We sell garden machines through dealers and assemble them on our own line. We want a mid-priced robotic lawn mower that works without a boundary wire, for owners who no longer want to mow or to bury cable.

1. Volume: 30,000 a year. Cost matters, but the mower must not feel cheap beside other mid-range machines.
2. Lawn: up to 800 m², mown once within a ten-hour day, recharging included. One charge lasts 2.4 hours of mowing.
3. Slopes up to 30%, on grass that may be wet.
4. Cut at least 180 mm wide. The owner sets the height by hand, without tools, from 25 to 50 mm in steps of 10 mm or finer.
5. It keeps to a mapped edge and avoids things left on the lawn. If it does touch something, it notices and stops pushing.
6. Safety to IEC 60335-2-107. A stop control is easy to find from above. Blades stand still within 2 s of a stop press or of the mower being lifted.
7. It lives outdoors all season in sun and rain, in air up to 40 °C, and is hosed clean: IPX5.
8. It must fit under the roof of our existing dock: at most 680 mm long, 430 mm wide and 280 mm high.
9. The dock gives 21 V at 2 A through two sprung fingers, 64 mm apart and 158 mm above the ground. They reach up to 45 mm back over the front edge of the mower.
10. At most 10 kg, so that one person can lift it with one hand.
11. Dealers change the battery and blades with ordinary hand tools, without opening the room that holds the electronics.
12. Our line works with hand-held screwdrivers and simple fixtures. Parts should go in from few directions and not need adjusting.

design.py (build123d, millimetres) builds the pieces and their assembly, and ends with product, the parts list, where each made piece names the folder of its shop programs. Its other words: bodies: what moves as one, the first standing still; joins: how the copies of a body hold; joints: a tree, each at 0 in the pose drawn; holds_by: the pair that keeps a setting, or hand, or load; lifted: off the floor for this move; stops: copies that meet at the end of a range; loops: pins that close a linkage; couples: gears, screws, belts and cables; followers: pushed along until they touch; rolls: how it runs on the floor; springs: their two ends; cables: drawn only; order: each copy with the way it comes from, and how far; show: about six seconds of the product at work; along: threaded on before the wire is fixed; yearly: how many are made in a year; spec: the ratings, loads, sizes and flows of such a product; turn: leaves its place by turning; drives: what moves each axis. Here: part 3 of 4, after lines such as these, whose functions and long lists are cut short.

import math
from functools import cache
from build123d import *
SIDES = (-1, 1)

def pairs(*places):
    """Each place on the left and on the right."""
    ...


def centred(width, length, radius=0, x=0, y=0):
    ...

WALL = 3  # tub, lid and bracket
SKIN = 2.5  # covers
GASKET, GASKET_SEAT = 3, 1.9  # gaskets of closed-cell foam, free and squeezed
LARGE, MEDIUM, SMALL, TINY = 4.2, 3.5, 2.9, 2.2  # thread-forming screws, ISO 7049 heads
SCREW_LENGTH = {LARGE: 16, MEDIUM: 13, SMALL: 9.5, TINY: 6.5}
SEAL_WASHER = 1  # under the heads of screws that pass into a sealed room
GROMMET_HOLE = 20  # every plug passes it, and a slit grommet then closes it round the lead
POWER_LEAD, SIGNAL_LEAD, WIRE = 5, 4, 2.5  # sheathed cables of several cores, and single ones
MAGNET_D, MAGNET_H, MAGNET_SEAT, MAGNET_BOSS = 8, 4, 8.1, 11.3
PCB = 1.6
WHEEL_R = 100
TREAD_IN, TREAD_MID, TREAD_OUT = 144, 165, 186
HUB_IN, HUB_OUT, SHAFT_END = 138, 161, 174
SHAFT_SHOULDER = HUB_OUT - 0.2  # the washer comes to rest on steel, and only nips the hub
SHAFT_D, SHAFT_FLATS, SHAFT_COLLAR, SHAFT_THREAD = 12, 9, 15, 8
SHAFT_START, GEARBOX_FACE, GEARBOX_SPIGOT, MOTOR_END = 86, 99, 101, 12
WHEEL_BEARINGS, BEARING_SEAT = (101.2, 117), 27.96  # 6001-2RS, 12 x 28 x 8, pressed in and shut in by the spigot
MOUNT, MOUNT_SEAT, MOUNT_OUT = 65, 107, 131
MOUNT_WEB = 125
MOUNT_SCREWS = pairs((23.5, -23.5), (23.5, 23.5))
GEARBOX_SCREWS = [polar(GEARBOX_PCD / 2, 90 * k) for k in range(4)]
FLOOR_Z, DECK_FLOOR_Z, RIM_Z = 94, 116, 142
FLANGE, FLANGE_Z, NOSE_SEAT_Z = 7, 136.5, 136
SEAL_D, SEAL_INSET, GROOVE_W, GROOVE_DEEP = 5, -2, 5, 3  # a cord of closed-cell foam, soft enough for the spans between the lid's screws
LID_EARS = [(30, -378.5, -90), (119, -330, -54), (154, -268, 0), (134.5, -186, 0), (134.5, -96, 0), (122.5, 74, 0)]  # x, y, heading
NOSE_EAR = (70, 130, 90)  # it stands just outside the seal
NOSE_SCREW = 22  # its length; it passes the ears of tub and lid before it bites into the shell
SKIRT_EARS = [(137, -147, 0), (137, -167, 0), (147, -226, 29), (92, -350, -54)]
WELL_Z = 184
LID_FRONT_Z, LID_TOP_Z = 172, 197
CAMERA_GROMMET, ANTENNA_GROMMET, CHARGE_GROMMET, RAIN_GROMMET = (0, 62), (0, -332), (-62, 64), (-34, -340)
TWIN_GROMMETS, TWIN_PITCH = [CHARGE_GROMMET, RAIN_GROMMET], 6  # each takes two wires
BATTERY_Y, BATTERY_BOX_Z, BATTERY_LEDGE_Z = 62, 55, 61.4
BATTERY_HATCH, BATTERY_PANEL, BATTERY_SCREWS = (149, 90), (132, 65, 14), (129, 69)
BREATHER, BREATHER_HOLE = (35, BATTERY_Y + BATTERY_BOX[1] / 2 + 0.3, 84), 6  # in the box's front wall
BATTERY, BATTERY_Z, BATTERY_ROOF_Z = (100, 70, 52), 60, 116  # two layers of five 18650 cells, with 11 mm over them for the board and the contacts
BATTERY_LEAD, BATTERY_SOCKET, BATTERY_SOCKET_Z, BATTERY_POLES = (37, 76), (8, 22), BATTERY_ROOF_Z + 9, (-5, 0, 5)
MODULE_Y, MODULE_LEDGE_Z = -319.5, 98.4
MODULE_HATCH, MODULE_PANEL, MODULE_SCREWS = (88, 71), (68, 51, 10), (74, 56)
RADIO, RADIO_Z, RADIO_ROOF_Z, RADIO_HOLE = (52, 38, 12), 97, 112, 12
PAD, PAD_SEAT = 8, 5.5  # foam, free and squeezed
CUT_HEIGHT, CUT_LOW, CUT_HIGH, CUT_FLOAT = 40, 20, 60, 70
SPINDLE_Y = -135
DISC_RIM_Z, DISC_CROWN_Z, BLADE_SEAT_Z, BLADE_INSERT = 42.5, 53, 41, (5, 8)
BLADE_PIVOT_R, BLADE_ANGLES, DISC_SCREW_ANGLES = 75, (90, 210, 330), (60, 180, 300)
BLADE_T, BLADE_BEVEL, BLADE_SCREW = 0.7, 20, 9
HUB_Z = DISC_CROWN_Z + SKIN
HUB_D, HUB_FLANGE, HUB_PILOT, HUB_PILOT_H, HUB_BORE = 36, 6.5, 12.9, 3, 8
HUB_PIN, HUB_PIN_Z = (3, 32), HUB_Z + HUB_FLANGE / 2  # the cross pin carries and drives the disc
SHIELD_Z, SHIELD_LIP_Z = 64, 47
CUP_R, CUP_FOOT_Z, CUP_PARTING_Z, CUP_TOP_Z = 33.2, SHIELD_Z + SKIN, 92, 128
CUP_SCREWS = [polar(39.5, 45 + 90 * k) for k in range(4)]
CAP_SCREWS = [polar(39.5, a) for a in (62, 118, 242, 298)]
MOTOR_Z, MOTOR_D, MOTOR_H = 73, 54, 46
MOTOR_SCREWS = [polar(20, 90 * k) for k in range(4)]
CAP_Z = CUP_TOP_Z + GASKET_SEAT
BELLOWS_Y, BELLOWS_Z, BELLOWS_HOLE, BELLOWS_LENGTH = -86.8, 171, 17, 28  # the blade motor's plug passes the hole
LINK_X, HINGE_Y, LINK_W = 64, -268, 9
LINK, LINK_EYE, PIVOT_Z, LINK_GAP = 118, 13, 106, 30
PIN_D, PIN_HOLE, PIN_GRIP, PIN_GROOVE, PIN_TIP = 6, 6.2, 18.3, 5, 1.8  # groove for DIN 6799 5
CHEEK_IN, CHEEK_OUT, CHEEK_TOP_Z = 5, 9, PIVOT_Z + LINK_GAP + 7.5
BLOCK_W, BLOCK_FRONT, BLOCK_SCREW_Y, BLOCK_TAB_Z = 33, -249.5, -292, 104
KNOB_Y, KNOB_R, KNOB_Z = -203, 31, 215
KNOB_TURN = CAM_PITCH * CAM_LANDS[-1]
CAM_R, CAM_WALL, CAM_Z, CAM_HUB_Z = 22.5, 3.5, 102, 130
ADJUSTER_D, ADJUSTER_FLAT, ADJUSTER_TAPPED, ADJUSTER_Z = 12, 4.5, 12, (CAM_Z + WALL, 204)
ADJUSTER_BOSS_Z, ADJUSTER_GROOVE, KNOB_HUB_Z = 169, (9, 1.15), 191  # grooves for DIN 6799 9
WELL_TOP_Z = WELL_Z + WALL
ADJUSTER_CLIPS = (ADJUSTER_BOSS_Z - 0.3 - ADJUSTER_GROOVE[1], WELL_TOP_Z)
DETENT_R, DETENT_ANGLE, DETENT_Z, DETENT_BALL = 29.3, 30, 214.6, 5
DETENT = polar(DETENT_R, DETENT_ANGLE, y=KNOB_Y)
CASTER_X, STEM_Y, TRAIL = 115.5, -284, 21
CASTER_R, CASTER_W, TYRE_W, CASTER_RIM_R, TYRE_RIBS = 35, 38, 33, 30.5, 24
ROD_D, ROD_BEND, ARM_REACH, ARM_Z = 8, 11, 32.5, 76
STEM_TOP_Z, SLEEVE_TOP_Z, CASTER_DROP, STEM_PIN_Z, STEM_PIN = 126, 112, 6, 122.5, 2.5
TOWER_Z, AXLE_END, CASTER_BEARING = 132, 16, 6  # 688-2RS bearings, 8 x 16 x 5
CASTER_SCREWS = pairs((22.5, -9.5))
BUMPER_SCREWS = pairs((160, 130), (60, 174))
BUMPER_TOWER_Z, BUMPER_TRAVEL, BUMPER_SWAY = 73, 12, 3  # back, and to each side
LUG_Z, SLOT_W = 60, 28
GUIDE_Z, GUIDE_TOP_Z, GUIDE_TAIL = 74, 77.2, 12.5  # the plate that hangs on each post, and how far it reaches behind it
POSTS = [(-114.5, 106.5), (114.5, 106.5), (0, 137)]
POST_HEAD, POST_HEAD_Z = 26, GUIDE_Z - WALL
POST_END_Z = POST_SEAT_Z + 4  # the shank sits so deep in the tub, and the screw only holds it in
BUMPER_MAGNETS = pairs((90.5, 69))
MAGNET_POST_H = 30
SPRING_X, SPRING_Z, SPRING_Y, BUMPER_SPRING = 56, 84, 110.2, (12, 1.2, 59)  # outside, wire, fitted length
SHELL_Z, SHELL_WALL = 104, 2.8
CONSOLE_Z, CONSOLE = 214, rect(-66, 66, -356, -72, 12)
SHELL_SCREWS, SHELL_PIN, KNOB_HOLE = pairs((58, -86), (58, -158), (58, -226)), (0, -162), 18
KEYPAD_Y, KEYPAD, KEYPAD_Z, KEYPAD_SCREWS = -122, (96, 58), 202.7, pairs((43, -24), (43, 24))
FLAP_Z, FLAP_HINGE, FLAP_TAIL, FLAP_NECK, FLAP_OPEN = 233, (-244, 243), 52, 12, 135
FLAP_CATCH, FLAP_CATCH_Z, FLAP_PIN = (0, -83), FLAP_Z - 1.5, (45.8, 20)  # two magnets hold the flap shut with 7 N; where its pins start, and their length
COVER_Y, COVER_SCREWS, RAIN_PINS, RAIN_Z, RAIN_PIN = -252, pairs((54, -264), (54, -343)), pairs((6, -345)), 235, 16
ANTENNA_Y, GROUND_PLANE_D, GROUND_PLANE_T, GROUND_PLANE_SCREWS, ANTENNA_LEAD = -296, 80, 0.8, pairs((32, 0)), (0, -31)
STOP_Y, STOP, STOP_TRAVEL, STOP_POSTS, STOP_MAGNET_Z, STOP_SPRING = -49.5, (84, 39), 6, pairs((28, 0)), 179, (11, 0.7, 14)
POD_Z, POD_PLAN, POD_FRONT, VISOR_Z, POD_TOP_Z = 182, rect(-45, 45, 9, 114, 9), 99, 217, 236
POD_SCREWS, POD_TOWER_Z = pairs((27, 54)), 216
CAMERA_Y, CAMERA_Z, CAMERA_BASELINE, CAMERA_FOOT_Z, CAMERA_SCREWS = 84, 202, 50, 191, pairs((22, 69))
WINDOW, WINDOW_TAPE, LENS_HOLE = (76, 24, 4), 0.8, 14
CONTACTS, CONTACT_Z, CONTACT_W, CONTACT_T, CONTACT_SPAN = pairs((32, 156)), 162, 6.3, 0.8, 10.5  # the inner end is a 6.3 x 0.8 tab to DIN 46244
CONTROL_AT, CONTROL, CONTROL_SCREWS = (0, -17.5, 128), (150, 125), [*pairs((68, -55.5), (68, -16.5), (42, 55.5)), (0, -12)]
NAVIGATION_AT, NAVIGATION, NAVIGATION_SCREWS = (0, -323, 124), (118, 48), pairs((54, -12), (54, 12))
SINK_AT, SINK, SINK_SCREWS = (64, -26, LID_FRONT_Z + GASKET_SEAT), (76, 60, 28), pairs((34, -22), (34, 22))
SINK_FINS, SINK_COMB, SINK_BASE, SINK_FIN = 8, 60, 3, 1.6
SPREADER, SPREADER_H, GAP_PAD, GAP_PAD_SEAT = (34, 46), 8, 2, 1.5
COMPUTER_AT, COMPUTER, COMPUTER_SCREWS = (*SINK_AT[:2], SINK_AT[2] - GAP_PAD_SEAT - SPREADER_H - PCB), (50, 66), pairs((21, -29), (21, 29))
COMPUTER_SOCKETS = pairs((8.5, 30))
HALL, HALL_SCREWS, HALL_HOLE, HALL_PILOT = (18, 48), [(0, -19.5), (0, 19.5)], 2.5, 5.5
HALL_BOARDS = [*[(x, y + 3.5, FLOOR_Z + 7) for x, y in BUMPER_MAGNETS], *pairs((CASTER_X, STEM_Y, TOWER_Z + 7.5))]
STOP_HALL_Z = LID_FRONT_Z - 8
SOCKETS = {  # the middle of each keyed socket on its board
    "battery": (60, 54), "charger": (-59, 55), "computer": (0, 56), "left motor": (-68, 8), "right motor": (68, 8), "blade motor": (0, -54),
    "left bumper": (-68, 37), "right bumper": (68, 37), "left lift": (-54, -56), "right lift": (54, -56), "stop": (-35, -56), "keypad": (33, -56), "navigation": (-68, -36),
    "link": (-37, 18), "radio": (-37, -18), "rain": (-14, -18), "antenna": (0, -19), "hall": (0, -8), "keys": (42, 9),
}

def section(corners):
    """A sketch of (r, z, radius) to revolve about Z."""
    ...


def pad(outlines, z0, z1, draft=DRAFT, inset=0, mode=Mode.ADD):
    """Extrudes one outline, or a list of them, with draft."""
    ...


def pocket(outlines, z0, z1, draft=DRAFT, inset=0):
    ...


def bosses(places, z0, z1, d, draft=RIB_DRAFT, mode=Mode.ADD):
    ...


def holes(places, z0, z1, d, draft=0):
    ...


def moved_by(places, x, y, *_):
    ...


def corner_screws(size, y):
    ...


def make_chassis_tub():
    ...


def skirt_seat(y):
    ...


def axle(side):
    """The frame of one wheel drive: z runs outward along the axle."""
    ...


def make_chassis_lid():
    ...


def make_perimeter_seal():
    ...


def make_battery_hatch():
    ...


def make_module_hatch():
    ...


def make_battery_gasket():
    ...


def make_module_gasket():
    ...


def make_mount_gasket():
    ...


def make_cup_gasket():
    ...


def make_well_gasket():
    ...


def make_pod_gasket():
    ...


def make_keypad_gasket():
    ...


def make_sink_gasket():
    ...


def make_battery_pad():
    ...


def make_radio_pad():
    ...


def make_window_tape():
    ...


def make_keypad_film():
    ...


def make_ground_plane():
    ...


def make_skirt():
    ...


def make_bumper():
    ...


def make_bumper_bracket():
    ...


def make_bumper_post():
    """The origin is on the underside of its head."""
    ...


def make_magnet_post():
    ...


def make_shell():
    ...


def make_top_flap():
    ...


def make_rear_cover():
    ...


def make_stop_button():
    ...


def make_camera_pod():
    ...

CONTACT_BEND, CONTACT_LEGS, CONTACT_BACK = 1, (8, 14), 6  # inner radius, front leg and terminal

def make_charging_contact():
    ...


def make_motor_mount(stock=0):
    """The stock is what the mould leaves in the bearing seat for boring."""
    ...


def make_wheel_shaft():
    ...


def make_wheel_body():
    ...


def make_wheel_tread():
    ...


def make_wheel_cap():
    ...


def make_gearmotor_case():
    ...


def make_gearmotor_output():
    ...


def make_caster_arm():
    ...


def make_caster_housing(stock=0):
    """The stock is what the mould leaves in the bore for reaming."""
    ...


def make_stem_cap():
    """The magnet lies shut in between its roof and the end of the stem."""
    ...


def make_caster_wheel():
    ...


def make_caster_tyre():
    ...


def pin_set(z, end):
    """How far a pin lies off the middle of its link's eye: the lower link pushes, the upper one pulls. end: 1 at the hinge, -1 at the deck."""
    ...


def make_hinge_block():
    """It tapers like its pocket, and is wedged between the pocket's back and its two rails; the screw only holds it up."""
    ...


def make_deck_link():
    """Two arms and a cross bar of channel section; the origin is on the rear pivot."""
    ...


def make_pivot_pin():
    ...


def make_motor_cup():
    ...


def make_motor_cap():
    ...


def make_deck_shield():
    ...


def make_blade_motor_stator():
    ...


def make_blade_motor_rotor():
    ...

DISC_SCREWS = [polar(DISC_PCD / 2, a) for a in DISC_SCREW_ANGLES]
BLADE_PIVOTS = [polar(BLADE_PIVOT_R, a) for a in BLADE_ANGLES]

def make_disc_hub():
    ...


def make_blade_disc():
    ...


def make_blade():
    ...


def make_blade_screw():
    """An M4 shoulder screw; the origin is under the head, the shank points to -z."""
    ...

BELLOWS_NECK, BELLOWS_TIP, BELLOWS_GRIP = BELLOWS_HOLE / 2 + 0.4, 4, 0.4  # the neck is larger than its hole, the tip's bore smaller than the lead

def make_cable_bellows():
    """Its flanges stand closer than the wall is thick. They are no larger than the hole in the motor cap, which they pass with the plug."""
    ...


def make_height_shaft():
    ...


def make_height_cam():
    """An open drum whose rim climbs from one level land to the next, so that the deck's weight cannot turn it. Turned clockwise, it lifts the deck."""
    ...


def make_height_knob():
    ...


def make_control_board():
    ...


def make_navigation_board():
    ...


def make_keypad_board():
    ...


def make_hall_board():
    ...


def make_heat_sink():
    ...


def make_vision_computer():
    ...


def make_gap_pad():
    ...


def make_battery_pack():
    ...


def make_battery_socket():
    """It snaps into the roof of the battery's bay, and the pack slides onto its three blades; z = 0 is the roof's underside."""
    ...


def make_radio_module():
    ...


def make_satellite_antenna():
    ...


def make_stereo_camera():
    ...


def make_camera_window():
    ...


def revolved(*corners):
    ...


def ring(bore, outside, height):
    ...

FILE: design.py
def cross_recess(width, top):
    pocket([centred(width, 0.24 * width), centred(0.24 * width, width)], top, top - 0.4 * width, 5)


def make_tapping_screw(d, length):
    with BuildPart() as screw:
        revolve(section([(0, 0.83 * d), (0.62 * d, 0.83 * d), (0.95 * d, 0.48 * d), (0.95 * d, 0), (d / 2, 0), (d / 2, 0.8 * d - length), (0.1 * d, -length), (0, -length)]), Axis.Z)
        cross_recess(d, 0.83 * d)
    return screw.part


def make_pan_screw(d, length):  # ISO 7045
    head = {3: 2.8, 4: 4}[d]
    with BuildPart() as screw:
        revolve(section([(0, 0.78 * d), (0.61 * head, 0.78 * d), (head, 0.35 * d), (head, 0), (d / 2, 0), (d / 2, 0.12 * d - length), (0.38 * d, -length), (0, -length)]), Axis.Z)
        cross_recess(d, 0.78 * d)
    return screw.part


def make_grooved_pin(d, length):  # ISO 8746
    with BuildPart() as pin:
        with BuildSketch():
            Circle(d / 2)
            for side in (-17, 17):  # a ridge stands up on both sides of each groove
                with PolarLocations(0.43 * d + 0.1, 3, start_angle=side):
                    Circle(0.07 * d)
            with PolarLocations(d / 2, 3):
                Rectangle(0.2 * d, 0.2 * d, rotation=45, mode=Mode.SUBTRACT)
        extrude(amount=0.3 * d - length)
        bosses([(0, 0)], 0.3 * d - length, -length, 0.76 * d, 20)
        revolve(section([(0, 0), (2.6, 0), (2.3, 1.8, 1.7), (0, 1.8)]), Axis.Z)
    return pin.part


def make_lock_nut(d, flats, body, height):  # ISO 7040
    with BuildPart() as nut:
        with BuildSketch():
            RegularPolygon(flats / 2, 6, major_radius=False)
        extrude(amount=body)
        bosses([(0, 0)], body, height, 0.8 * flats, 15)
        holes([(0, 0)], 0, height, d)
    return nut.part


def make_insert(d, outside, length):
    return revolved((d / 2, 0), (outside / 2, 0), (outside / 2, -length), (d / 2, -length))


def make_e_clip(groove, outside, thickness):  # DIN 6799, open toward +x
    with BuildPart() as clip:
        add(ring(groove, outside, thickness))
        pocket([(0, -0.3 * groove), (outside, -0.9 * groove), (outside, 0.9 * groove), (0, 0.3 * groove)], 0, thickness, 0)
    return clip.part


def make_shaft_seal(d):
    r, w = d / 2, 7
    return revolved((10.7, 0), (11, 0.7), (11, w), (9.8, w), (9.6, 2), (r + 2.1, 2), (r + 2.3, 6.5), (r + 1.6, 6.5), (r, 5), (r + 1.3, 2), (r, 0.5), (r + 1.5, 0))


def make_grommet(bore, leads=((0, 0),)):
    """The slit that it is laid round its leads by is left out"""
    r = GROMMET_HOLE / 2
    with BuildPart() as grommet:
        add(revolved((0, 2), (r + 2.5, 2, 0.8), (r + 2.5, 0), (r, 0), (r, -WALL), (r + 1, -WALL), (r - 0.5, -WALL - 3), (0, -WALL - 3)))
        holes(leads, 2, -WALL - 3, bore)
    return grommet.part


def make_breather():
    r = BREATHER_HOLE / 2
    return revolved((0, 5), (5, 5, 0.8), (5, 0), (r, 0), (r, -WALL), (r - 0.5, -WALL - 1), (1.5, -WALL - 1), (1.5, 3), (0, 3))


def make_cable_tie():
    with BuildPart() as tie:
        add(ring(2 * BELLOWS_TIP - 0.4, 2 * BELLOWS_TIP + 1.6, 2.5))
        pad(centred(4, 4.5, 0.5, x=BELLOWS_TIP + 2.3), -0.8, 3.3, 0)
    return tie.part


def make_push_nut():
    teeth = ROD_D / 2 - 0.04
    return revolved((teeth, 0), (5, 0), (7.5, 1), (7.5, 1.3), (5, 0.3), (teeth, 0.3))


def make_plunger_body():
    return revolved((0, -9), (4, -9), (4, -0.6), (4.25, -0.6), (4.25, 0), (2.3, 0), (2.35, -0.1), (2.55, -0.6), (2.55, -8), (0, -8))


def make_plunger_ball():
    with BuildPart() as ball:
        Sphere(DETENT_BALL / 2)
    return ball.part


def make_spring(outside, wire, length):
    return ring(outside - 2 * wire, outside, length)


# Places

def downward(places, z):
    """Screws whose heads bear on the level z from above."""
    return [Location((x, y, z)) for x, y, *_ in places]


def upward(places, z):
    return [Location((x, y, z), (180, 0, 0)) for x, y, *_ in places]


def on_axle(side, z, x=0, y=0, flipped=False):
    return axle(side) * Location((x, y, z), (180 * flipped, 0, 0))


def stem(side):
    return Location((side * CASTER_X, STEM_Y, 0))


def on_caster(side, z=0, flipped=False):
    return stem(side) * Location((0, -TRAIL, CASTER_R), (0, 90, 0)) * Location((0, 0, z), (180 * flipped, 0, 0))


ORIGIN, DECK, ADJUSTER = Location(), Location((0, SPINDLE_Y, 0)), Location((0, KNOB_Y, 0))
PIVOTS = [(s, y + pin_set(z, end), z) for y, end in ((HINGE_Y, 1), (HINGE_Y + LINK, -1)) for z in (PIVOT_Z, PIVOT_Z + LINK_GAP) for s in SIDES]
PIN_PLACES = [Location((s * (LINK_X + CHEEK_OUT), y, z), (0, 90 * s, 0)) for s, y, z in PIVOTS]
BATTERY_HATCH_Z, MODULE_HATCH_Z = BATTERY_LEDGE_Z - GASKET_SEAT, MODULE_LEDGE_Z - GASKET_SEAT
HALL_PLACES = [*[Location(at) for at in HALL_BOARDS], Location((0, STOP_Y, STOP_HALL_Z), (180, 0, 90))]

if __name__ == "__main__":
    large_screw, medium_screw, small_screw, tiny_screw = (make_tapping_screw(d, SCREW_LENGTH[d]) for d in (LARGE, MEDIUM, SMALL, TINY))
    nose_screw = make_tapping_screw(LARGE, NOSE_SCREW)
    motor_screw, gearbox_screw, disc_screw = make_pan_screw(4, 10), make_pan_screw(4, 35), make_pan_screw(3, 8)
    mount, mount_gasket, shaft, case, output = make_motor_mount(), make_mount_gasket(), make_wheel_shaft(), make_gearmotor_case(), make_gearmotor_output()
    wheel, tread, cap, wheel_seal = make_wheel_body(), make_wheel_tread(), make_wheel_cap(), make_shaft_seal(SHAFT_D)
    wheel_inner, wheel_outer, wheel_washer, wheel_nut = ring(12, 17.1, 8), ring(17.2, 28, 8), ring(8.4, 16, 1.6), make_lock_nut(8, 13, 6.8, 9.2)
    arm, housing, stem_cap, caster, tyre = make_caster_arm(), make_caster_housing(), make_stem_cap(), make_caster_wheel(), make_caster_tyre()
    caster_inner, caster_outer, push_nut, spring_pin = ring(8, 10.6, 5), ring(10.7, 16, 5), make_push_nut(), ring(1.5, STEM_PIN, 12)
    block, link, pin, pin_clip = make_hinge_block(), make_deck_link(), make_pivot_pin(), make_e_clip(PIN_GROOVE, 11, 0.7)
    blade, blade_screw, insert, seal_washer = make_blade(), make_blade_screw(), make_insert(4, *BLADE_INSERT), ring(4.3, 8, SEAL_WASHER)
    post, magnet_post, bumper_spring, stop_spring = make_bumper_post(), make_magnet_post(), make_spring(*BUMPER_SPRING), make_spring(*STOP_SPRING)
    magnet, hall, contact = revolved((0, 0), (MAGNET_D / 2, 0), (MAGNET_D / 2, MAGNET_H), (0, MAGNET_H)), make_hall_board(), make_charging_contact()
    power_grommet, cable_grommet, wire_grommet = (make_grommet(d) for d in (POWER_LEAD, SIGNAL_LEAD, WIRE))
    twin_grommet, shaft_clip = make_grommet(WIRE, pairs((TWIN_PITCH / 2, 0))), make_e_clip(ADJUSTER_GROOVE[0], 18.5, 1.1)
    dowel, rain_pin, stop_washer = revolved((0, 0), (1.2, 0), (1.5, 0.5), (1.5, FLAP_PIN[1] - 0.5), (1.2, FLAP_PIN[1]), (0, FLAP_PIN[1])), make_grooved_pin(3, RAIN_PIN), ring(4.3, 12, 1)
    under_console, under_lid, crush = CONSOLE_Z - SHELL_WALL, LID_FRONT_Z - WALL, (GASKET - GASKET_SEAT) / 2
    assembly = Compound(children=[
        ORIGIN * make_chassis_tub(),  # Chassis tub-1
        ORIGIN * make_chassis_lid(),  # Chassis lid-1
        Pos(0, 0, RIM_Z - GROOVE_DEEP / 2) * make_perimeter_seal(),  # Perimeter seal-1
        Pos(0, KNOB_Y, WELL_TOP_Z - crush) * make_well_gasket(),  # Well gasket-1
        Pos(0, KEYPAD_Y, under_console - GASKET_SEAT - crush) * make_keypad_gasket(),  # Keypad gasket-1
        *[at * large_screw for at in upward(pairs(*LID_EARS), RIM_Z - WALL)],  # Lid screw
        upward([CAMERA_GROMMET], under_lid)[0] * cable_grommet,  # Cable grommet-1
        upward([ANTENNA_GROMMET], under_lid)[0] * wire_grommet,  # Wire grommet-1
        *[at * twin_grommet for at in upward(TWIN_GROMMETS, under_lid)],  # Twin grommet
        Location(BREATHER, (-90, 0, 0)) * make_breather(),  # Breather-1
        ORIGIN * make_skirt(),  # Skirt-1
        *[Location((x, y, skirt_seat(y) - SKIN), (180, 0, 0)) * large_screw for x, y, _ in pairs(*SKIRT_EARS)],  # Skirt screw
        # Battery and radio
        Pos(0, BATTERY_Y, BATTERY_Z) * make_battery_pack(),  # Battery-1
        Pos(0, BATTERY_Y, BATTERY_Z - (PAD + PAD_SEAT) / 2) * make_battery_pad(),  # Battery pad-1
        Pos(*BATTERY_LEAD, BATTERY_ROOF_Z) * make_battery_socket(),  # Battery socket-1
        Pos(0, BATTERY_Y, BATTERY_HATCH_Z) * make_battery_hatch(),  # Battery hatch-1

        Pos(0, BATTERY_Y, BATTERY_HATCH_Z - crush) * make_battery_gasket(),  # Battery gasket-1
        *[at * medium_screw for at in upward(corner_screws(BATTERY_SCREWS, BATTERY_Y), BATTERY_HATCH_Z - SKIN + 0.8)],  # Battery hatch screw
        Pos(0, MODULE_Y, RADIO_Z) * make_radio_module(),  # Radio module-1
        Pos(0, MODULE_Y, RADIO_Z - (PAD + PAD_SEAT) / 2) * make_radio_pad(),  # Radio pad-1
        Pos(0, MODULE_Y, MODULE_HATCH_Z) * make_module_hatch(),  # Module hatch-1
        Pos(0, MODULE_Y, MODULE_HATCH_Z - crush) * make_module_gasket(),  # Module gasket-1
        *[at * medium_screw for at in upward(corner_screws(MODULE_SCREWS, MODULE_Y), MODULE_HATCH_Z - SKIN + 0.8)],  # Module hatch screw
        # Boards
        Pos(*CONTROL_AT) * make_control_board(),  # Control board-1
        *[at * small_screw for at in downward(moved_by(CONTROL_SCREWS, *CONTROL_AT), CONTROL_AT[2] + PCB)],  # Control board screw
        Pos(*NAVIGATION_AT) * make_navigation_board(),  # Navigation board-1
        *[at * small_screw for at in downward(moved_by(NAVIGATION_SCREWS, *NAVIGATION_AT), NAVIGATION_AT[2] + PCB)],  # Navigation board screw
        Pos(*COMPUTER_AT) * make_vision_computer(),  # Vision computer-1
        *[at * tiny_screw for at in upward(moved_by(COMPUTER_SCREWS, *COMPUTER_AT), COMPUTER_AT[2])],  # Computer screw
        Pos(*SINK_AT[:2], SINK_AT[2] - GAP_PAD_SEAT) * make_gap_pad(),  # Thermal pad-1
        Pos(*SINK_AT[:2], LID_FRONT_Z - crush) * make_sink_gasket(),  # Sink gasket-1
        Pos(*SINK_AT) * make_heat_sink(),  # Heat sink-1
        *[at * small_screw for at in downward(moved_by(SINK_SCREWS, *SINK_AT), SINK_AT[2] + SINK_BASE)],  # Sink screw
        *[at * hall for at in HALL_PLACES],  # Hall board
        *[at * Pos(x, y, PCB) * tiny_screw for at in HALL_PLACES for x, y in HALL_SCREWS],  # Hall board screw
        # Wheel drives, left then right
        *[axle(s) * mount for s in SIDES],  # Motor mount
        *[on_axle(s, MOUNT_SEAT - crush) * mount_gasket for s in SIDES],  # Mount gasket
        *[on_axle(s, MOUNT_WEB + WALL, *at) * seal_washer for s in SIDES for at in MOUNT_SCREWS],  # Mount washer
        *[on_axle(s, MOUNT_WEB + WALL + SEAL_WASHER, *at) * large_screw for s in SIDES for at in MOUNT_SCREWS],  # Mount screw
        *[axle(s) * case for s in SIDES],  # Wheel gearmotor
        *[axle(s) * output for s in SIDES],  # Gearmotor output
        *[on_axle(s, MOUNT_WEB + WALL, *at) * seal_washer for s in SIDES for at in GEARBOX_SCREWS],  # Gearbox washer
        *[on_axle(s, MOUNT_WEB + WALL + SEAL_WASHER, *at) * gearbox_screw for s in SIDES for at in GEARBOX_SCREWS],  # Gearbox screw
        *[axle(s) * shaft for s in SIDES],  # Wheel shaft
        *[on_axle(s, z) * wheel_inner for s in SIDES for z in WHEEL_BEARINGS],  # Wheel bearing inner ring
        *[on_axle(s, z) * wheel_outer for s in SIDES for z in WHEEL_BEARINGS],  # Wheel bearing outer ring
        *[on_axle(s, MOUNT_WEB + 7.5, flipped=True) * wheel_seal for s in SIDES],  # Wheel shaft seal
        *[axle(s) * wheel for s in SIDES],  # Wheel body
        *[axle(s) * tread for s in SIDES],  # Wheel tread
        *[on_axle(s, HUB_OUT) * wheel_washer for s in SIDES],  # Wheel washer
        *[on_axle(s, HUB_OUT + 1.6) * wheel_nut for s in SIDES],  # Wheel nut
        *[axle(s) * cap for s in SIDES],  # Wheel cap
        # Casters, left then right
        *[stem(s) * housing for s in SIDES],  # Caster housing
        *[stem(s) * at * medium_screw for s in SIDES for at in upward(CASTER_SCREWS, FLOOR_Z - WALL)],  # Caster screw
        *[stem(s) * arm for s in SIDES],  # Caster arm
        *[stem(s) * stem_cap for s in SIDES],  # Stem cap
        *[stem(s) * Location((-6, 0, STEM_PIN_Z), (0, 90, 0)) * spring_pin for s in SIDES],  # Stem pin
        *[stem(s) * Pos(0, 0, STEM_TOP_Z) * magnet for s in SIDES],  # Lift magnet
        *[on_caster(s) * caster for s in SIDES],  # Caster wheel
        *[on_caster(s) * tyre for s in SIDES],  # Caster tyre
        *[on_caster(s, z) * caster_inner for s in SIDES for z in (-CASTER_BEARING - 5, CASTER_BEARING)],  # Caster bearing inner ring
        *[on_caster(s, z) * caster_outer for s in SIDES for z in (-CASTER_BEARING - 5, CASTER_BEARING)],  # Caster bearing outer ring
        *[on_caster(s, e * (CASTER_BEARING + 5), e < 0) * push_nut for s in SIDES for e in SIDES],  # Push nut
        # Parallelogram: lower link, then upper
        *[Pos(s * LINK_X, HINGE_Y, 0) * block for s in SIDES],  # Hinge block
        *[at * large_screw for at in upward(pairs((LINK_X, BLOCK_SCREW_Y)), BLOCK_TAB_Z)],  # Hinge block screw
        *[Pos(0, HINGE_Y, z) * link for z in (PIVOT_Z, PIVOT_Z + LINK_GAP)],  # Deck link
        *[at * pin for at in PIN_PLACES],  # Pivot pin
        *[at * Location((0, 0, -PIN_GRIP - 0.72), (0, 0, 90)) * pin_clip for at in PIN_PLACES],  # Pivot clip
        # Cutting deck
        DECK * make_motor_cup(),  # Motor cup-1
        DECK * make_motor_cap(),  # Motor cap-1
        DECK * Pos(0, 0, CUP_TOP_Z - crush) * make_cup_gasket(),  # Cup gasket-1
        DECK * Pos(0, 0, CAP_Z + WALL) * power_grommet,  # Cap grommet-1
        *[DECK * at * medium_screw for at in downward(CAP_SCREWS, CAP_Z + WALL)],  # Cap screw
        DECK * make_deck_shield(),  # Deck shield-1
        *[DECK * at * medium_screw for at in upward(CUP_SCREWS, SHIELD_Z)],  # Shield screw
        DECK * make_blade_motor_stator(),  # Blade motor stator-1
        DECK * make_blade_motor_rotor(),  # Blade motor rotor-1
        *[DECK * at * seal_washer for at in upward(MOTOR_SCREWS, MOTOR_Z - WALL)],  # Blade motor washer
        *[DECK * at * motor_screw for at in upward(MOTOR_SCREWS, MOTOR_Z - WALL - SEAL_WASHER)],  # Blade motor screw
        DECK * Pos(0, 0, SHIELD_Z) * make_shaft_seal(8),  # Spindle seal-1
        DECK * Pos(0, 0, HUB_Z) * make_disc_hub(),  # Disc hub-1
        DECK * Location((0, HUB_PIN[1] / 2, HUB_PIN_Z), (90, 0, 0)) * ring(1.8, *HUB_PIN),  # Hub pin-1
        DECK * make_blade_disc(),  # Blade disc-1
        *[DECK * at * disc_screw for at in upward(DISC_SCREWS, DISC_CROWN_Z)],  # Disc screw
        *[DECK * Location((*at, CUT_HEIGHT), (0, 0, a)) * blade for at, a in zip(BLADE_PIVOTS, BLADE_ANGLES)],  # Blade
        *[DECK * at * blade_screw for at in upward(BLADE_PIVOTS, CUT_HEIGHT)],  # Blade screw
        *[DECK * at * insert for at in upward(BLADE_PIVOTS, BLADE_SEAT_Z)],  # Blade insert
        Pos(0, BELLOWS_Y, BELLOWS_Z) * make_cable_bellows(),  # Cable bellows-1
        Location((0, BELLOWS_Y - BELLOWS_LENGTH + 3.5, BELLOWS_Z), (90, 0, 0)) * make_cable_tie(),  # Bellows tie-1
        # Height adjuster
        ADJUSTER * make_height_shaft(),  # Height shaft-1
        *[ADJUSTER * Pos(0, 0, z) * shaft_clip for z in ADJUSTER_CLIPS],  # Height shaft clip
        ADJUSTER * make_height_cam(),  # Height cam-1
        ADJUSTER * upward([(0, 0)], CAM_Z)[0] * motor_screw,  # Cam screw-1
        ADJUSTER * make_height_knob(),  # Height knob-1
        ADJUSTER * Pos(0, 0, ADJUSTER_Z[1] + WALL) * motor_screw,  # Knob screw-1
        Pos(*DETENT, DETENT_Z) * make_plunger_body(),  # Detent plunger-1
        Pos(*DETENT, DETENT_Z + 1.4 - DETENT_BALL / 2) * make_plunger_ball(),  # Detent ball-1
        # Bumper
        ORIGIN * make_bumper(),  # Bumper-1
        ORIGIN * make_bumper_bracket(),  # Bumper bracket-1
        *[at * large_screw for at in upward(BUMPER_SCREWS, BUMPER_TOWER_Z - SKIN)],  # Bumper screw
        *[Pos(x, y, POST_HEAD_Z) * post for x, y in POSTS],  # Bumper post
        *[at * large_screw for at in upward(POSTS, POST_END_Z - WALL)],  # Post screw
        *[Location((s * SPRING_X, SPRING_Y, SPRING_Z), (-90, 0, 0)) * bumper_spring for s in SIDES],  # Bumper spring
        *[at * magnet_post for at in downward(BUMPER_MAGNETS, LUG_Z + WALL)],  # Magnet post
        *[at * medium_screw for at in upward(BUMPER_MAGNETS, LUG_Z)],  # Magnet post screw
        *[at * magnet for at in downward(BUMPER_MAGNETS, LUG_Z + WALL + MAGNET_POST_H - MAGNET_H)],  # Bumper magnet
        # Shell
        ORIGIN * make_shell(),  # Shell-1
        *[at * large_screw for at in downward(SHELL_SCREWS, CONSOLE_Z)],  # Shell screw
        *[at * nose_screw for at in upward(pairs(NOSE_EAR), NOSE_SEAT_Z)],  # Nose screw
        ORIGIN * make_top_flap(),  # Top flap-1
        ORIGIN * make_rear_cover(),  # Rear cover-1
        *[Location((s * FLAP_PIN[0], *FLAP_HINGE), (0, 90 * s, 0)) * dowel for s in SIDES],  # Flap pin
        *[Pos(*FLAP_CATCH, z) * magnet for z in (FLAP_CATCH_Z - MAGNET_H, FLAP_Z)],  # Flap magnet
        *[at * medium_screw for at in downward(COVER_SCREWS, CONSOLE_Z + SKIN)],  # Cover screw
        *[at * rain_pin for at in downward(RAIN_PINS, RAIN_Z)],  # Rain sensor pin
        Pos(0, ANTENNA_Y, CONSOLE_Z) * make_ground_plane(),  # Ground plane-1
        *[at * small_screw for at in downward(moved_by(GROUND_PLANE_SCREWS, 0, ANTENNA_Y), CONSOLE_Z + GROUND_PLANE_T)],  # Ground plane screw
        Pos(0, ANTENNA_Y, CONSOLE_Z + GROUND_PLANE_T) * make_satellite_antenna(),  # Satellite antenna-1
        Pos(0, KEYPAD_Y, CONSOLE_Z) * make_keypad_film(),  # Keypad film-1
        Pos(0, KEYPAD_Y, KEYPAD_Z) * make_keypad_board(),  # Keypad board-1
        *[at * small_screw for at in upward(moved_by(KEYPAD_SCREWS, 0, KEYPAD_Y), KEYPAD_Z)],  # Keypad screw
        Pos(0, STOP_Y, 0) * make_stop_button(),  # Stop button-1
        Pos(0, STOP_Y, STOP_MAGNET_Z) * magnet,  # Stop magnet-1
        *[at * stop_spring for at in downward(moved_by(STOP_POSTS, 0, STOP_Y), CONSOLE_Z)],  # Stop spring
        *[at * stop_washer for at in upward(moved_by(STOP_POSTS, 0, STOP_Y), under_console)],  # Stop washer
        *[at * large_screw for at in upward(moved_by(STOP_POSTS, 0, STOP_Y), under_console - 1)],  # Stop screw
        ORIGIN * make_camera_pod(),  # Camera pod-1
        Pos(0, 0, POD_Z) * make_pod_gasket(),  # Pod gasket-1
        Pos(*CAMERA_GROMMET, POD_Z) * cable_grommet,  # Pod grommet-1
        *[at * medium_screw for at in upward(POD_SCREWS, POD_TOWER_Z - SKIN)],  # Pod screw
        Location((0, POD_FRONT, CAMERA_Z), (-90, 0, 0)) * make_window_tape(),  # Window tape-1
        Location((0, POD_FRONT + WINDOW_TAPE, CAMERA_Z), (-90, 0, 0)) * make_camera_window(),  # Camera window-1
        Pos(0, CAMERA_Y, CAMERA_Z) * make_stereo_camera(),  # Stereo camera-1
        *[at * small_screw for at in downward(CAMERA_SCREWS, CAMERA_FOOT_Z + 2)],  # Camera screw
        *[at * contact for at in downward(CONTACTS, CONTACT_Z)],  # Charging contact
        *[at * small_screw for at in downward(CONTACTS, CONTACT_Z + CONTACT_T)],  # Contact screw
    ])


# The product

X, Y, Z = [1, 0, 0], [0, 1, 0], [0, 0, 1]
BACK, BELOW = [0, -1, 0], [0, 0, -1]
SIDE_NAMES = {-1: "left", 1: "right"}


def copies(name, last, first=1):
    return [f"{name}-{k}" for k in range(first, last + 1)]


def of_side(side, name, each=1):
    """The copies of a piece that belong to the left or the right side."""
    return copies(name, each) if side < 0 else copies(name, 2 * each, each + 1)


def one(side, name):
    return of_side(side, name)[0]


def made(name, material, finish, **more):
    return {name: {"folder": name.lower().replace(" ", "_"), "material": material, "finish": finish, **more}}


def bought(what, *names, **more):
    return {name: {"bought": what, **more} for name in names}


def thread(male, d, pitch, z0, z1, x=0, y=0):
    return {"male": male, "d": d, "pitch": pitch, "from": [x, y, z0], "to": [x, y, z1]}


def put(names, way=None, travel=30, **more):
    return {"put": [names] if isinstance(names, str) else names, **({"from": way, "travel": travel} if way else {}), **more}


def group(name, *steps):
    return {"group": name, "steps": list(steps)}


def sealing_screws(name, numbers, way, travel):
    """Screws that come with their sealing washers captive under their heads."""
    return [*[group(f"{name} screw {k}", put(f"{name} screw-{k}"), put(f"{name} washer-{k}", [-v for v in way], 40)) for k in numbers],
            *[put(f"@{name} screw {k}", way, travel) for k in numbers]]


def wheel_drive_steps(s):
    out, inward, name, numbers = [s, 0, 0], [-s, 0, 0], SIDE_NAMES[s], range(1, 5) if s < 0 else range(5, 9)
    rings = list(zip(of_side(s, "Wheel bearing inner ring", 2), of_side(s, "Wheel bearing outer ring", 2)))
    return [
        group(f"{name} shaft", put(one(s, "Wheel shaft")), put(list(rings[0]), inward)),
        group(f"{name} drive", put(one(s, "Motor mount")), put(list(rings[1]), inward, 35), put(f"@{name} shaft", inward, 85), put(one(s, "Wheel shaft seal"), out, 55), put(one(s, "Mount gasket"), inward),
              put([one(s, "Wheel gearmotor"), one(s, "Gearmotor output")], inward), *sealing_screws("Gearbox", numbers, out, 90)),
        put(f"@{name} drive", out, 130), *sealing_screws("Mount", numbers, out, 70),
    ]


def caster_steps(s):
    name = SIDE_NAMES[s]
    rings = list(zip(of_side(s, "Caster bearing inner ring", 2), of_side(s, "Caster bearing outer ring", 2)))
    first_nut, second_nut = of_side(s, "Push nut", 2)
    return [
        group(f"{name} caster wheel", put(one(s, "Caster wheel")), put(one(s, "Caster tyre"), in_place="poured"),  # the tyre is injected round the wheel as a second shot
              put(list(rings[0]), [-1, 0, 0]), put(list(rings[1]), X)),
        group(f"{name} caster", put(one(s, "Caster arm")), put(one(s, "Caster housing"), Z, 45), put(one(s, "Lift magnet"), Z), put(one(s, "Stem cap"), Z), put(one(s, "Stem pin"), X, 45),
              put(first_nut, X, 50), put(f"@{name} caster wheel", X, 55), put(second_nut, X)),
        put(f"@{name} caster", BELOW, 100), put(of_side(s, "Caster screw", 2), BELOW, 100),
    ]


def wheel_steps(s):
    out, name = [s, 0, 0], SIDE_NAMES[s]
    return [group(f"{name} wheel", put(one(s, "Wheel body")), put(one(s, "Wheel tread"), in_place="poured")),  # the tread is injected round the wheel as a second shot
            put(f"@{name} wheel", out, 65), put(one(s, "Wheel washer"), out, 40), put(one(s, "Wheel nut"), out, 40), put(one(s, "Wheel cap"), out)]


def pin_steps(first):
    """Four pivot pins, each from its own side, and their clips."""
    return [*[put([f"Pivot pin-{first + k}", f"Pivot pin-{first + k + 2}"], [s, 0, 0], 65) for k, s in enumerate(SIDES)],
            put(copies("Pivot clip", first + 3, first), BACK, 12)]


def lead(d, *points, finish="black rubber"):
    """A cable on the chassis through (place, direction); a point may name another body first."""
    return {"d": d, "finish": finish, "through": [[p[0] if len(p) == 3 else "chassis", list(p[-2]), list(p[-1])] for p in points]}


def plugged(at, socket, rise=12):
    """The end of a cable that comes down into a socket."""
    x, y, z = at[0] + SOCKETS[socket][0], at[1] + SOCKETS[socket][1], at[2] + PCB
    return [((x, y, z + rise), BELOW), ((x, y, z), BELOW)]


def unplugged(at, socket, rise=8):
    return [(place, Z) for place, _ in reversed(plugged(at, socket, rise))]


def routed(d, *corners, finish="grey plastic"):
    """A cable that runs straight from corner to corner, and takes each in a bend of three and a half diameters."""
    corners = [Vector(corner) for corner in corners]
    ways = [(b - a).normalized() for a, b in zip(corners, corners[1:])]
    points = [(corners[0], ways[0])]
    for corner, coming, going in zip(corners[1:], ways, ways[1:]):
        reach = 3.5 * d * math.tan(math.radians(coming.get_angle(going) / 2))
        points += [(corner - coming * reach, coming), (corner + going * reach, going)]
    return lead(d, *[[[round(v, 2) for v in vector] for vector in point] for point in [*points, (corners[-1], ways[-1])]], finish=finish)


def drop(at, socket, z, dx=0):
    """The last two corners of a cable that comes down into a socket from the level z."""
    x, y = at[0] + SOCKETS[socket][0] + dx, at[1] + SOCKETS[socket][1]
    return (x, y, z), (x, y, at[2] + PCB)


def side_leads(s):
    name, k = SIDE_NAMES[s], (s + 1) // 2
    out = (s, 0, 0)
    return [
        lead(POWER_LEAD, ((s * 16, 13.8, 113.8), (s * 0.7, 0.45, 0.55)), ((s * 34, 18.5, 119.5), out), ((s * 80, 18.5, 119.5), out), ((s * 99, 8, 137), (0, -0.6, 1)), ((s * 84, -7, 155), (-s, -0.2, 0)),
             *plugged(CONTROL_AT, f"{name} motor", 9)),
        lead(SIGNAL_LEAD, *unplugged(HALL_BOARDS[k], "hall", 30), ((s * 79, 40, 153), (-s * 0.5, -1, 0)), *plugged(CONTROL_AT, f"{name} bumper", 8), finish="grey plastic"),
        lead(SIGNAL_LEAD, *unplugged(HALL_BOARDS[2 + k], "hall", 9), ((s * 110, -278, 164), Y), ((s * 100, -200, 156), Y), ((s * 96, -110, 154), Y), ((s * 70, -76, 152), (-s, 0.2, 0)),
             *plugged(CONTROL_AT, f"{name} lift", 8), finish="grey plastic"),
    ]


def charge_lead(s):
    (x, y), grommet_x, grommet_y = CONTACTS[(s + 1) // 2], CHARGE_GROMMET[0] + s * TWIN_PITCH / 2, CHARGE_GROMMET[1]
    over_lid = [(x, 130, 153), (24, 112, 165), (-42, 110, 167)] if s > 0 else [(x, 134, 152), (-60, 122, 160)]
    return routed(WIRE, (x, y - CONTACT_BACK - CONTACT_T, CONTACT_Z - 11), *over_lid, (grommet_x, 92, 176), (grommet_x, grommet_y, 189), (grommet_x, grommet_y, 155),
                  (-68 + 2 * s, 108 - 2 * s, 142), (-26 - 2 * s, 108 - 2 * s, 134), (-26 - 2 * s, 52 + 2 * s, 150 - 2 * s), *drop(CONTROL_AT, "charger", 152 - 2 * s, 2 * s), finish="black plastic")


def rain_lead(s):
    """It ends in a crimped receptacle on its pin; the loop under the console lets the rear cover lift off."""
    (x, y), grommet_x, grommet_y = RAIN_PINS[(s + 1) // 2], RAIN_GROMMET[0] + s * TWIN_PITCH / 2, RAIN_GROMMET[1]
    return routed(WIRE, (x, y, RAIN_Z - RAIN_PIN), (x, y, 201 - 2 * s), (-84, y - 7, 201 - 2 * s), (-84, y + 24, 194 - 2 * s), (grommet_x, grommet_y + 26, 194 - 2 * s), (grommet_x, grommet_y, 188), (grommet_x, grommet_y, 157),
                  (-33 + 2 * s, -264 - 2 * s, 156), (-8 - 2 * s, -264 - 2 * s, 146), *drop(NAVIGATION_AT, "rain", 143, -1.4 * s), finish="blue plastic")


BLACK, GREY, ORANGE, STEEL = "#232324 plastic", "#8d8f93 plastic", "#b02c16 plastic", "stainless steel"
STAINLESS = {"material": "stainless steel 304", "finish": STEEL}
DARK_SCREW = {"material": "stainless steel 304", "finish": "blackened steel"}
GEARMOTOR = "brushless planetary gear motor 42 mm, 18 V, 25 W, 100:1, 3 N m, 48 rpm, Hall sensors as encoder, hollow output"
BLADE_MOTOR = "brushless motor 54 mm, 18 V, 60 W, 0.23 N m, 2500 rpm, Hall sensors as encoder, 8 mm shaft with a 3 mm cross hole, in two 608 bearings"
WHEEL_BEARING, SMALL_BEARING = "ball bearing 6001-2RS, 12 x 28 x 8", "ball bearing 688-2RS, 8 x 16 x 5, stainless"
PLUNGER = "smooth ball plunger 8 x 9 with collar, stainless, 7 to 13 N"
LID_SEALS = ["Cable grommet-1", "Wire grommet-1", *copies("Twin grommet", len(TWIN_GROMMETS))]
COMPUTER_LEADS = [(x, y + 3, COMPUTER_AT[2] - 2.5) for x, y in moved_by(COMPUTER_SOCKETS, *COMPUTER_AT)]
LINK_SWING = [round(math.degrees(math.asin((cut - CUT_HEIGHT) / LINK)), 2) for cut in (CUT_LOW, CUT_FLOAT)]

product = {
    "name": "Robotic lawn mower",
    "yearly": 30000,
    "pieces": {
        **made("Chassis tub", "PP-GF30", BLACK), **made("Chassis lid", "PC-ABS", BLACK), **made("Perimeter seal", "foam", "black foam"),
        **made("Skirt", "ASA", "#1a1a1b plastic"), **made("Shell", "ASA", GREY, inside=BLACK), **made("Top flap", "ASA", BLACK), **made("Rear cover", "ASA", BLACK),
        **made("Camera pod", "ASA", BLACK), **made("Stop button", "ASA", "#c0281e plastic"), **made("Height knob", "ASA", ORANGE),
        **made("Battery hatch", "PBT-GF30", "#2e2e2f plastic"), **made("Module hatch", "PBT-GF30", BLACK),
        **made("Bumper", "ASA", "#1a1a1b plastic"), **made("Bumper bracket", "PP-GF30", "#2e2e2f plastic"), **made("Bumper post", "acetal (POM)", BLACK), **made("Magnet post", "ASA", BLACK),
        **made("Motor mount", "PA6-GF30", BLACK), **made("Wheel shaft", "stainless steel 303", STEEL, threads=[thread(True, SHAFT_THREAD, 1.25, SHAFT_SHOULDER + 2.5, SHAFT_END)]),
        **made("Wheel body", "PP-GF30", ORANGE), **made("Wheel tread", "TPE", "#8f9092 rubber"), **made("Wheel cap", "ASA", BLACK),
        **made("Caster arm", "stainless steel 304", STEEL), **made("Caster housing", "acetal (POM)", BLACK), **made("Stem cap", "acetal (POM)", "white plastic"),
        **made("Caster wheel", "PP", BLACK), **made("Caster tyre", "TPE", "#8f9092 rubber"),
        **made("Hinge block", "acetal (POM)", BLACK), **made("Deck link", "PA6-GF30", BLACK), **made("Pivot pin", "stainless steel 304", STEEL),
        **made("Motor cup", "PA6-GF30", BLACK), **made("Motor cap", "PA6-GF30", BLACK), **made("Deck shield", "PP-GF30", BLACK), **made("Blade disc", "PA6-GF30", "#333334 plastic"),
        **made("Disc hub", "aluminium 6061-T6", "aluminium", threads=[thread(False, 3, 0.5, 0, HUB_FLANGE, *at) for at in DISC_SCREWS]),
        **made("Blade", "stainless steel 420", STEEL), **made("Cable bellows", "rubber EPDM", "black rubber"),
        **made("Height shaft", "aluminium 6061-T6", "aluminium", threads=[thread(False, 4, 0.7, z, z - s * ADJUSTER_TAPPED) for z, s in zip(ADJUSTER_Z, SIDES)]),
        **made("Height cam", "acetal (POM)", BLACK),
        **made("Bumper spring", "stainless steel 304", "blackened steel"), **made("Stop spring", "stainless steel 304", STEEL),
        **made("Charging contact", "brass C260", "nickel"), **made("Ground plane", "galvanised steel DX51D", "zinc steel"), **made("Heat sink", "aluminium 6063-T6", "black anodised aluminium"),
        **made("Keypad film", "PET", "clear"),
        **{k: v for name in ("Battery", "Module", "Mount", "Cup", "Well", "Pod", "Keypad", "Sink") for k, v in made(f"{name} gasket", "foam", "black foam").items()},
        **made("Battery pad", "foam", "dark grey foam"), **made("Radio pad", "foam", "dark grey foam"), **made("Window tape", "foam", "black foam"),
        **{k: v for name in ("Control", "Navigation", "Keypad", "Hall") for k, v in made(f"{name} board", "FR4", "green plastic").items()},
        **bought(GEARMOTOR, "Wheel gearmotor", material="steel", finish="zinc steel", grams=540, threads=[thread(False, 4, 0.7, GEARBOX_FACE, GEARBOX_FACE - 9, *at) for at in GEARBOX_SCREWS]),
        **bought(GEARMOTOR, "Gearmotor output", material="steel", finish="blackened steel", grams=40),
        **bought(BLADE_MOTOR, "Blade motor stator", material="steel", finish="zinc steel", grams=330, threads=[thread(False, 4, 0.7, MOTOR_Z, MOTOR_Z + 8, *at) for at in MOTOR_SCREWS]),
        **bought(BLADE_MOTOR, "Blade motor rotor", material="stainless steel 420", finish=STEEL, grams=110),
        **bought("lithium-ion battery pack 18 V 6 Ah, 20 A, 5S2P 18650, with protection board, fuse, thermistor and slots for three blades", "Battery", material="plastic", finish="#1e62c8 plastic", grams=570),
        **bought("snap-in battery blade connector, 3 poles, 20 A, with lead", "Battery socket", material="PA6", finish="black plastic", grams=5),
        **bought("vision computer module 5 TOPS, 5 V 5 W, with aluminium heat spreader", "Vision computer", material="FR4", finish="green plastic", grams=55),
        **bought("thermal gap pad 34 x 46 x 2, silicone, 3 W/mK", "Thermal pad", material="silicone", finish="grey rubber", grams=8),
        **bought("stereo camera module, 50 mm baseline, 5 V 1 W", "Stereo camera", material="plastic", finish="black plastic", grams=45),
        **bought("long-range radio module with antenna, 868 MHz, 5 V 0.5 W", "Radio module", material="plastic", finish="dark grey plastic", grams=25),
        **bought("active GNSS patch antenna, L1 and L5, 44 x 44, potted, self-adhesive", "Satellite antenna", material="ceramic", finish="#d8cdb4 plastic", grams=55),
        **bought("toughened glass window 76 x 24 x 2", "Camera window", material="glass", finish="clear", grams=9),
        **bought(f"press-in membrane vent, barbed shank {BREATHER_HOLE + 0.3} for a {BREATHER_HOLE} mm hole, stainless, IP67", "Breather", grams=2.5, **STAINLESS),
        **{k: v for leads, names in ((f"{POWER_LEAD} mm cable", ["Cap grommet"]), (f"{SIGNAL_LEAD} mm cable", ["Cable grommet", "Pod grommet"]), (f"{WIRE} mm cable", ["Wire grommet"]), (f"two {WIRE} mm wires", ["Twin grommet"]))
           for k, v in bought(f"slit push-in sealing grommet, {GROMMET_HOLE} mm hole, {leads}, EPDM, IP65", *names, material="rubber", finish="black rubber", grams=3).items()},
        **bought("cable tie 2.5 x 100, weatherproof", "Bellows tie", material="PA6", finish="black plastic", grams=0.2, flexible=True),
        **bought("rotary shaft seal 12 x 22 x 7, type AS, nbr", "Wheel shaft seal", material="rubber", finish="black rubber", grams=4),
        **bought("rotary shaft seal 8 x 22 x 7, type AS, nbr", "Spindle seal", material="rubber", finish="black rubber", grams=5),
        **bought(WHEEL_BEARING, "Wheel bearing inner ring", material="steel", finish="steel", grams=7), **bought(WHEEL_BEARING, "Wheel bearing outer ring", material="steel", finish="steel", grams=15),
        **bought(SMALL_BEARING, "Caster bearing inner ring", grams=1.3, **STAINLESS), **bought(SMALL_BEARING, "Caster bearing outer ring", grams=2.5, **STAINLESS),
        **bought(PLUNGER, "Detent plunger", grams=2.2, **STAINLESS), **bought(PLUNGER, "Detent ball", grams=0.5, **STAINLESS),
        **bought(f"MAGNET {MAGNET_D}x{MAGNET_H}", "Lift magnet", "Bumper magnet", "Stop magnet", "Flap magnet"),
        **bought("push-on fixing washer for an 8 mm shaft, stainless", "Push nut", grams=0.3, flexible=True, **STAINLESS),
        **bought("slotted spring pin ISO 8752 2.5 x 12, stainless", "Stem pin", grams=0.3, **STAINLESS), **bought("slotted spring pin ISO 8752 3 x 32, stainless", "Hub pin", grams=1.1, **STAINLESS),
        **bought("mower blade shoulder screw M4 x 9, stainless, with thread lock", "Blade screw", grams=1.6, threads=[thread(True, 4, 0.7, CUT_HEIGHT - BLADE_SEAT_Z, -BLADE_SCREW)], **DARK_SCREW),
        **bought("bonded sealing washer M4, 4.3 x 8 x 1, stainless with an EPDM face, captive on its screw", "Mount washer", "Gearbox washer", "Blade motor washer", grams=0.25, **STAINLESS),
        **bought("grooved pin 3 x 16, round head, stainless, ISO 8746", "Rain sensor pin", grams=1.05, **STAINLESS),
        **bought("INSERT M4x8", "Blade insert"), **bought("ISO7040 M8", "Wheel nut", **STAINLESS), **bought("ISO7089 M8", "Wheel washer", **STAINLESS),
        **bought("large washer ISO7093 M4, 12 x 1, stainless", "Stop washer", grams=0.8, **STAINLESS),
        **bought("DIN6799 5", "Pivot clip", **STAINLESS), **bought("DIN6799 9", "Height shaft clip", **STAINLESS), **bought("ISO2338 3x20", "Flap pin", **STAINLESS),
        # The metric screws are bought with a dry thread-locking patch, which their standard names leave out
        **bought("ISO7045 M4x10", "Blade motor screw", "Cam screw", "Knob screw", **STAINLESS), **bought("ISO7045 M4x35", "Gearbox screw", **STAINLESS), **bought("ISO7045 M3x8", "Disc screw", **DARK_SCREW),
        **bought("TAPPING 4.2x16", "Lid screw", "Skirt screw", "Mount screw", "Hinge block screw", "Bumper screw", "Post screw", "Shell screw", "Stop screw", **DARK_SCREW),
        **bought(f"TAPPING {LARGE}x{NOSE_SCREW}", "Nose screw", **DARK_SCREW),
        **bought("TAPPING 3.5x13", "Battery hatch screw", "Module hatch screw", "Caster screw", "Cap screw", "Shield screw", "Magnet post screw", "Cover screw", "Pod screw", **DARK_SCREW),
        **bought("TAPPING 2.9x9.5", "Control board screw", "Navigation board screw", "Sink screw", "Ground plane screw", "Keypad screw", "Camera screw", "Contact screw", **STAINLESS),
        **bought("TAPPING 2.2x6.5", "Hall board screw", "Computer screw", **STAINLESS),
    },
    "bodies": {
        "chassis": ["Chassis tub-1"],
        **{f"{SIDE_NAMES[s]} wheel": [*[one(s, n) for n in ("Wheel shaft", "Gearmotor output", "Wheel body", "Wheel tread", "Wheel washer", "Wheel nut", "Wheel cap")], *of_side(s, "Wheel bearing inner ring", 2)] for s in SIDES},
        **{f"{SIDE_NAMES[s]} caster": [*[one(s, n) for n in ("Caster arm", "Stem cap", "Stem pin", "Lift magnet")], *of_side(s, "Caster bearing inner ring", 2), *of_side(s, "Push nut", 2)] for s in SIDES},
        **{f"{SIDE_NAMES[s]} caster wheel": [one(s, "Caster wheel"), one(s, "Caster tyre"), *of_side(s, "Caster bearing outer ring", 2)] for s in SIDES},
        "lower link": ["Deck link-1"],
        "upper link": ["Deck link-2"],
        "deck": ["Motor cup-1", "Motor cap-1", "Cup gasket-1", "Cap grommet-1", "Deck shield-1", "Blade motor stator-1", "Spindle seal-1", *copies("Cap screw", 4), *copies("Shield screw", 4),
                 *copies("Blade motor washer", 4), *copies("Blade motor screw", 4), *copies("Pivot pin", 8, 5), *copies("Pivot clip", 8, 5)],
        "disc": ["Blade motor rotor-1", "Disc hub-1", "Hub pin-1", "Blade disc-1", *copies("Disc screw", 3), *copies("Blade screw", 3), *copies("Blade insert", 3)],
        **{f"blade {k}": [f"Blade-{k}"] for k in (1, 2, 3)},
        "knob": ["Height shaft-1", "Height knob-1", "Knob screw-1", *copies("Height shaft clip", 2), "Height cam-1", "Cam screw-1"],
        "detent": ["Detent ball-1"],
        "bumper": ["Bumper bracket-1", "Bumper-1", *copies("Bumper screw", 4), *copies("Magnet post", 2), *copies("Magnet post screw", 2), *copies("Bumper magnet", 2)],
        "stop button": ["Stop button-1", "Stop magnet-1", *copies("Stop washer", 2), *copies("Stop screw", 2)],
        "flap": ["Top flap-1", "Flap magnet-2"],
    },

    "joins": [
        # Lip seals, spring pins, the barbed vent and knurled inserts are drawn at the size of their holes, without the oversize that they are sold with
        *[[one(s, a), one(s, b), how] for s in SIDES for a, b, how in (
            ("Wheel tread", "Wheel body", "overmould"), ("Wheel cap", "Wheel body", "snap"), ("Wheel shaft seal", "Motor mount", "press"), ("Caster tyre", "Caster wheel", "overmould"),
            ("Stem pin", "Caster arm", "press"), ("Stem pin", "Stem cap", "press"), ("Bumper magnet", "Magnet post", "glue"), ("Mount gasket", "Motor mount", "glue"))],
        # No bearing hangs on its fit alone: shoulders, the gearbox's spigot and the push nuts shut them in
        *[[copy, one(s, seat), "press"] for s in SIDES for name, seat in (
            ("Wheel bearing inner ring", "Wheel shaft"), ("Wheel bearing outer ring", "Motor mount"), ("Caster bearing outer ring", "Caster wheel"), ("Push nut", "Caster arm")) for copy in of_side(s, name, 2)],
        *[[copy, "Chassis lid-1", "snap"] for copy in LID_SEALS],
        ["Battery socket-1", "Chassis tub-1", "snap"], ["Cable bellows-1", "Chassis tub-1", "snap"], ["Cap grommet-1", "Motor cap-1", "snap"], ["Pod grommet-1", "Shell-1", "snap"],
        ["Spindle seal-1", "Motor cup-1", "press"], ["Detent plunger-1", "Shell-1", "press"], ["Breather-1", "Chassis tub-1", "press"], ["Bellows tie-1", "Cable bellows-1", "tie"],
        ["Hub pin-1", "Disc hub-1", "press"], ["Hub pin-1", "Blade motor rotor-1", "press"],
        *[[copy, "Blade disc-1", "press"] for copy in copies("Blade insert", 3)],  # they are knurled, and melted in with a hot tip
        ["Stop magnet-1", "Stop button-1", "glue"], ["Flap magnet-1", "Shell-1", "glue"], ["Flap magnet-2", "Top flap-1", "glue"],
        *[[copy, "Rear cover-1", "press"] for copy in [*copies("Flap pin", 2), *copies("Rain sensor pin", 2)]],
        # The rest stick by adhesive backing
        ["Keypad film-1", "Shell-1", "glue"], ["Window tape-1", "Camera pod-1", "glue"], ["Camera window-1", "Window tape-1", "glue"], ["Satellite antenna-1", "Ground plane-1", "glue"], ["Thermal pad-1", "Vision computer-1", "glue"],
        ["Battery pad-1", "Battery hatch-1", "glue"], ["Radio pad-1", "Module hatch-1", "glue"], ["Pod gasket-1", "Shell-1", "glue"],
        ["Well gasket-1", "Chassis lid-1", "glue"], ["Keypad gasket-1", "Chassis lid-1", "glue"], ["Sink gasket-1", "Chassis lid-1", "glue"],
    ],
    "joints": [
        *[{"name": f"{SIDE_NAMES[s]} wheel", "type": "hinge", "on": "chassis", "moves": f"{SIDE_NAMES[s]} wheel", "at": [s * TREAD_MID, 0, WHEEL_R], "axis": X} for s in SIDES],
        *[{"name": f"{SIDE_NAMES[s]} caster", "type": "turn-slide", "on": "chassis", "moves": f"{SIDE_NAMES[s]} caster", "at": [s * CASTER_X, STEM_Y, FLOOR_Z], "axis": Z,
           "range": {"slide": [-CASTER_DROP, 0], "turn": [-180, 180]}, "lifted": True, "holds_by": "load"} for s in SIDES],  # a caster swivels without end
        *[{"name": f"{SIDE_NAMES[s]} caster wheel", "type": "hinge", "on": f"{SIDE_NAMES[s]} caster", "moves": f"{SIDE_NAMES[s]} caster wheel", "at": [s * CASTER_X, STEM_Y - TRAIL, CASTER_R], "axis": X} for s in SIDES],
        {"name": "height knob", "type": "hinge", "on": "chassis", "moves": "knob", "at": [0, KNOB_Y, WELL_Z], "axis": Z, "range": [-KNOB_TURN, KNOB_TURN], "holds_by": ["Detent ball-1", "Height knob-1"]},
        {"name": "detent", "type": "slide", "on": "chassis", "moves": "detent", "at": [*DETENT, DETENT_Z], "axis": Z, "range": [-1.4, 0.05]},
        # The deck lies on the cam, and floats off it up to a cut of 70
        {"name": "deck lift", "type": "hinge", "on": "chassis", "moves": "lower link", "at": [0, HINGE_Y, PIVOT_Z], "axis": X, "range": LINK_SWING},
        {"name": "upper link", "type": "hinge", "on": "chassis", "moves": "upper link", "at": [0, HINGE_Y, PIVOT_Z + LINK_GAP], "axis": X},
        {"name": "deck level", "type": "hinge", "on": "lower link", "moves": "deck", "at": [0, HINGE_Y + LINK, PIVOT_Z], "axis": X},
        {"name": "blade spindle", "type": "hinge", "on": "deck", "moves": "disc", "at": [0, SPINDLE_Y, MOTOR_Z], "axis": Z},
        *[{"name": f"blade {k + 1} swing", "type": "hinge", "on": "disc", "moves": f"blade {k + 1}", "at": [x, SPINDLE_Y + y, CUT_HEIGHT], "axis": Z} for k, (x, y) in enumerate(BLADE_PIVOTS)],
        {"name": "bumper", "type": "slide", "on": "chassis", "moves": "bumper", "at": [0, POSTS[2][1], GUIDE_Z], "axis": Y, "range": [-BUMPER_TRAVEL, 0]},  # struck at one end or from the side, it also swings and sways in its slots
        {"name": "stop button", "type": "slide", "on": "chassis", "moves": "stop button", "at": [0, STOP_Y, CONSOLE_Z], "axis": Z, "range": [-STOP_TRAVEL, 0]},
        {"name": "flap", "type": "hinge", "on": "chassis", "moves": "flap", "at": [0, *FLAP_HINGE], "axis": X, "range": [0, FLAP_OPEN], "holds_by": "hand"},  # magnets hold it shut; open, it leans past centre on the cover
    ],
    "loops": [{"between": ["upper link", "deck"], "at": [0, HINGE_Y + LINK, PIVOT_Z + LINK_GAP], "axis": X}],
    # Through the pins of the parallelogram the upper link swings as far as the lower one, and the deck swings back as far and stays level
    "couples": [{"follows": "upper link", "drive": "deck lift", "ratio": 1, "between": ["Deck link-2", "Pivot pin-7"]},
                {"follows": "deck level", "drive": "deck lift", "ratio": -1, "between": ["Pivot pin-7", "Deck link-2"]}],
    "followers": [{"joint": "deck lift", "between": ["Motor cap-1", "Height cam-1"], "toward": -1}, {"joint": "detent", "between": ["Detent ball-1", "Height knob-1"], "toward": 1}],
    "stops": [
        *[{"joint": "height knob", "at": s * KNOB_TURN, "between": ["Height knob-1", "Shell-1"]} for s in SIDES],
        *[{"joint": "bumper", "at": at, "between": ["Bumper bracket-1", "Bumper post-3"]} for at in (-BUMPER_TRAVEL, 0)],
        {"joint": "stop button", "at": -STOP_TRAVEL, "between": ["Stop button-1", "Shell-1"]}, {"joint": "stop button", "at": 0, "between": ["Stop washer-1", "Shell-1"]},
        {"joint": "flap", "at": 0, "between": ["Top flap-1", "Shell-1"]}, {"joint": "flap", "at": FLAP_OPEN, "between": ["Top flap-1", "Rear cover-1"]},
        *[{"joint": f"{SIDE_NAMES[s]} caster.slide", "at": at, "between": [one(s, "Stem cap"), other]} for s in SIDES for at, other in ((0, "Chassis tub-1"), (-CASTER_DROP, one(s, "Caster housing")))],
    ],
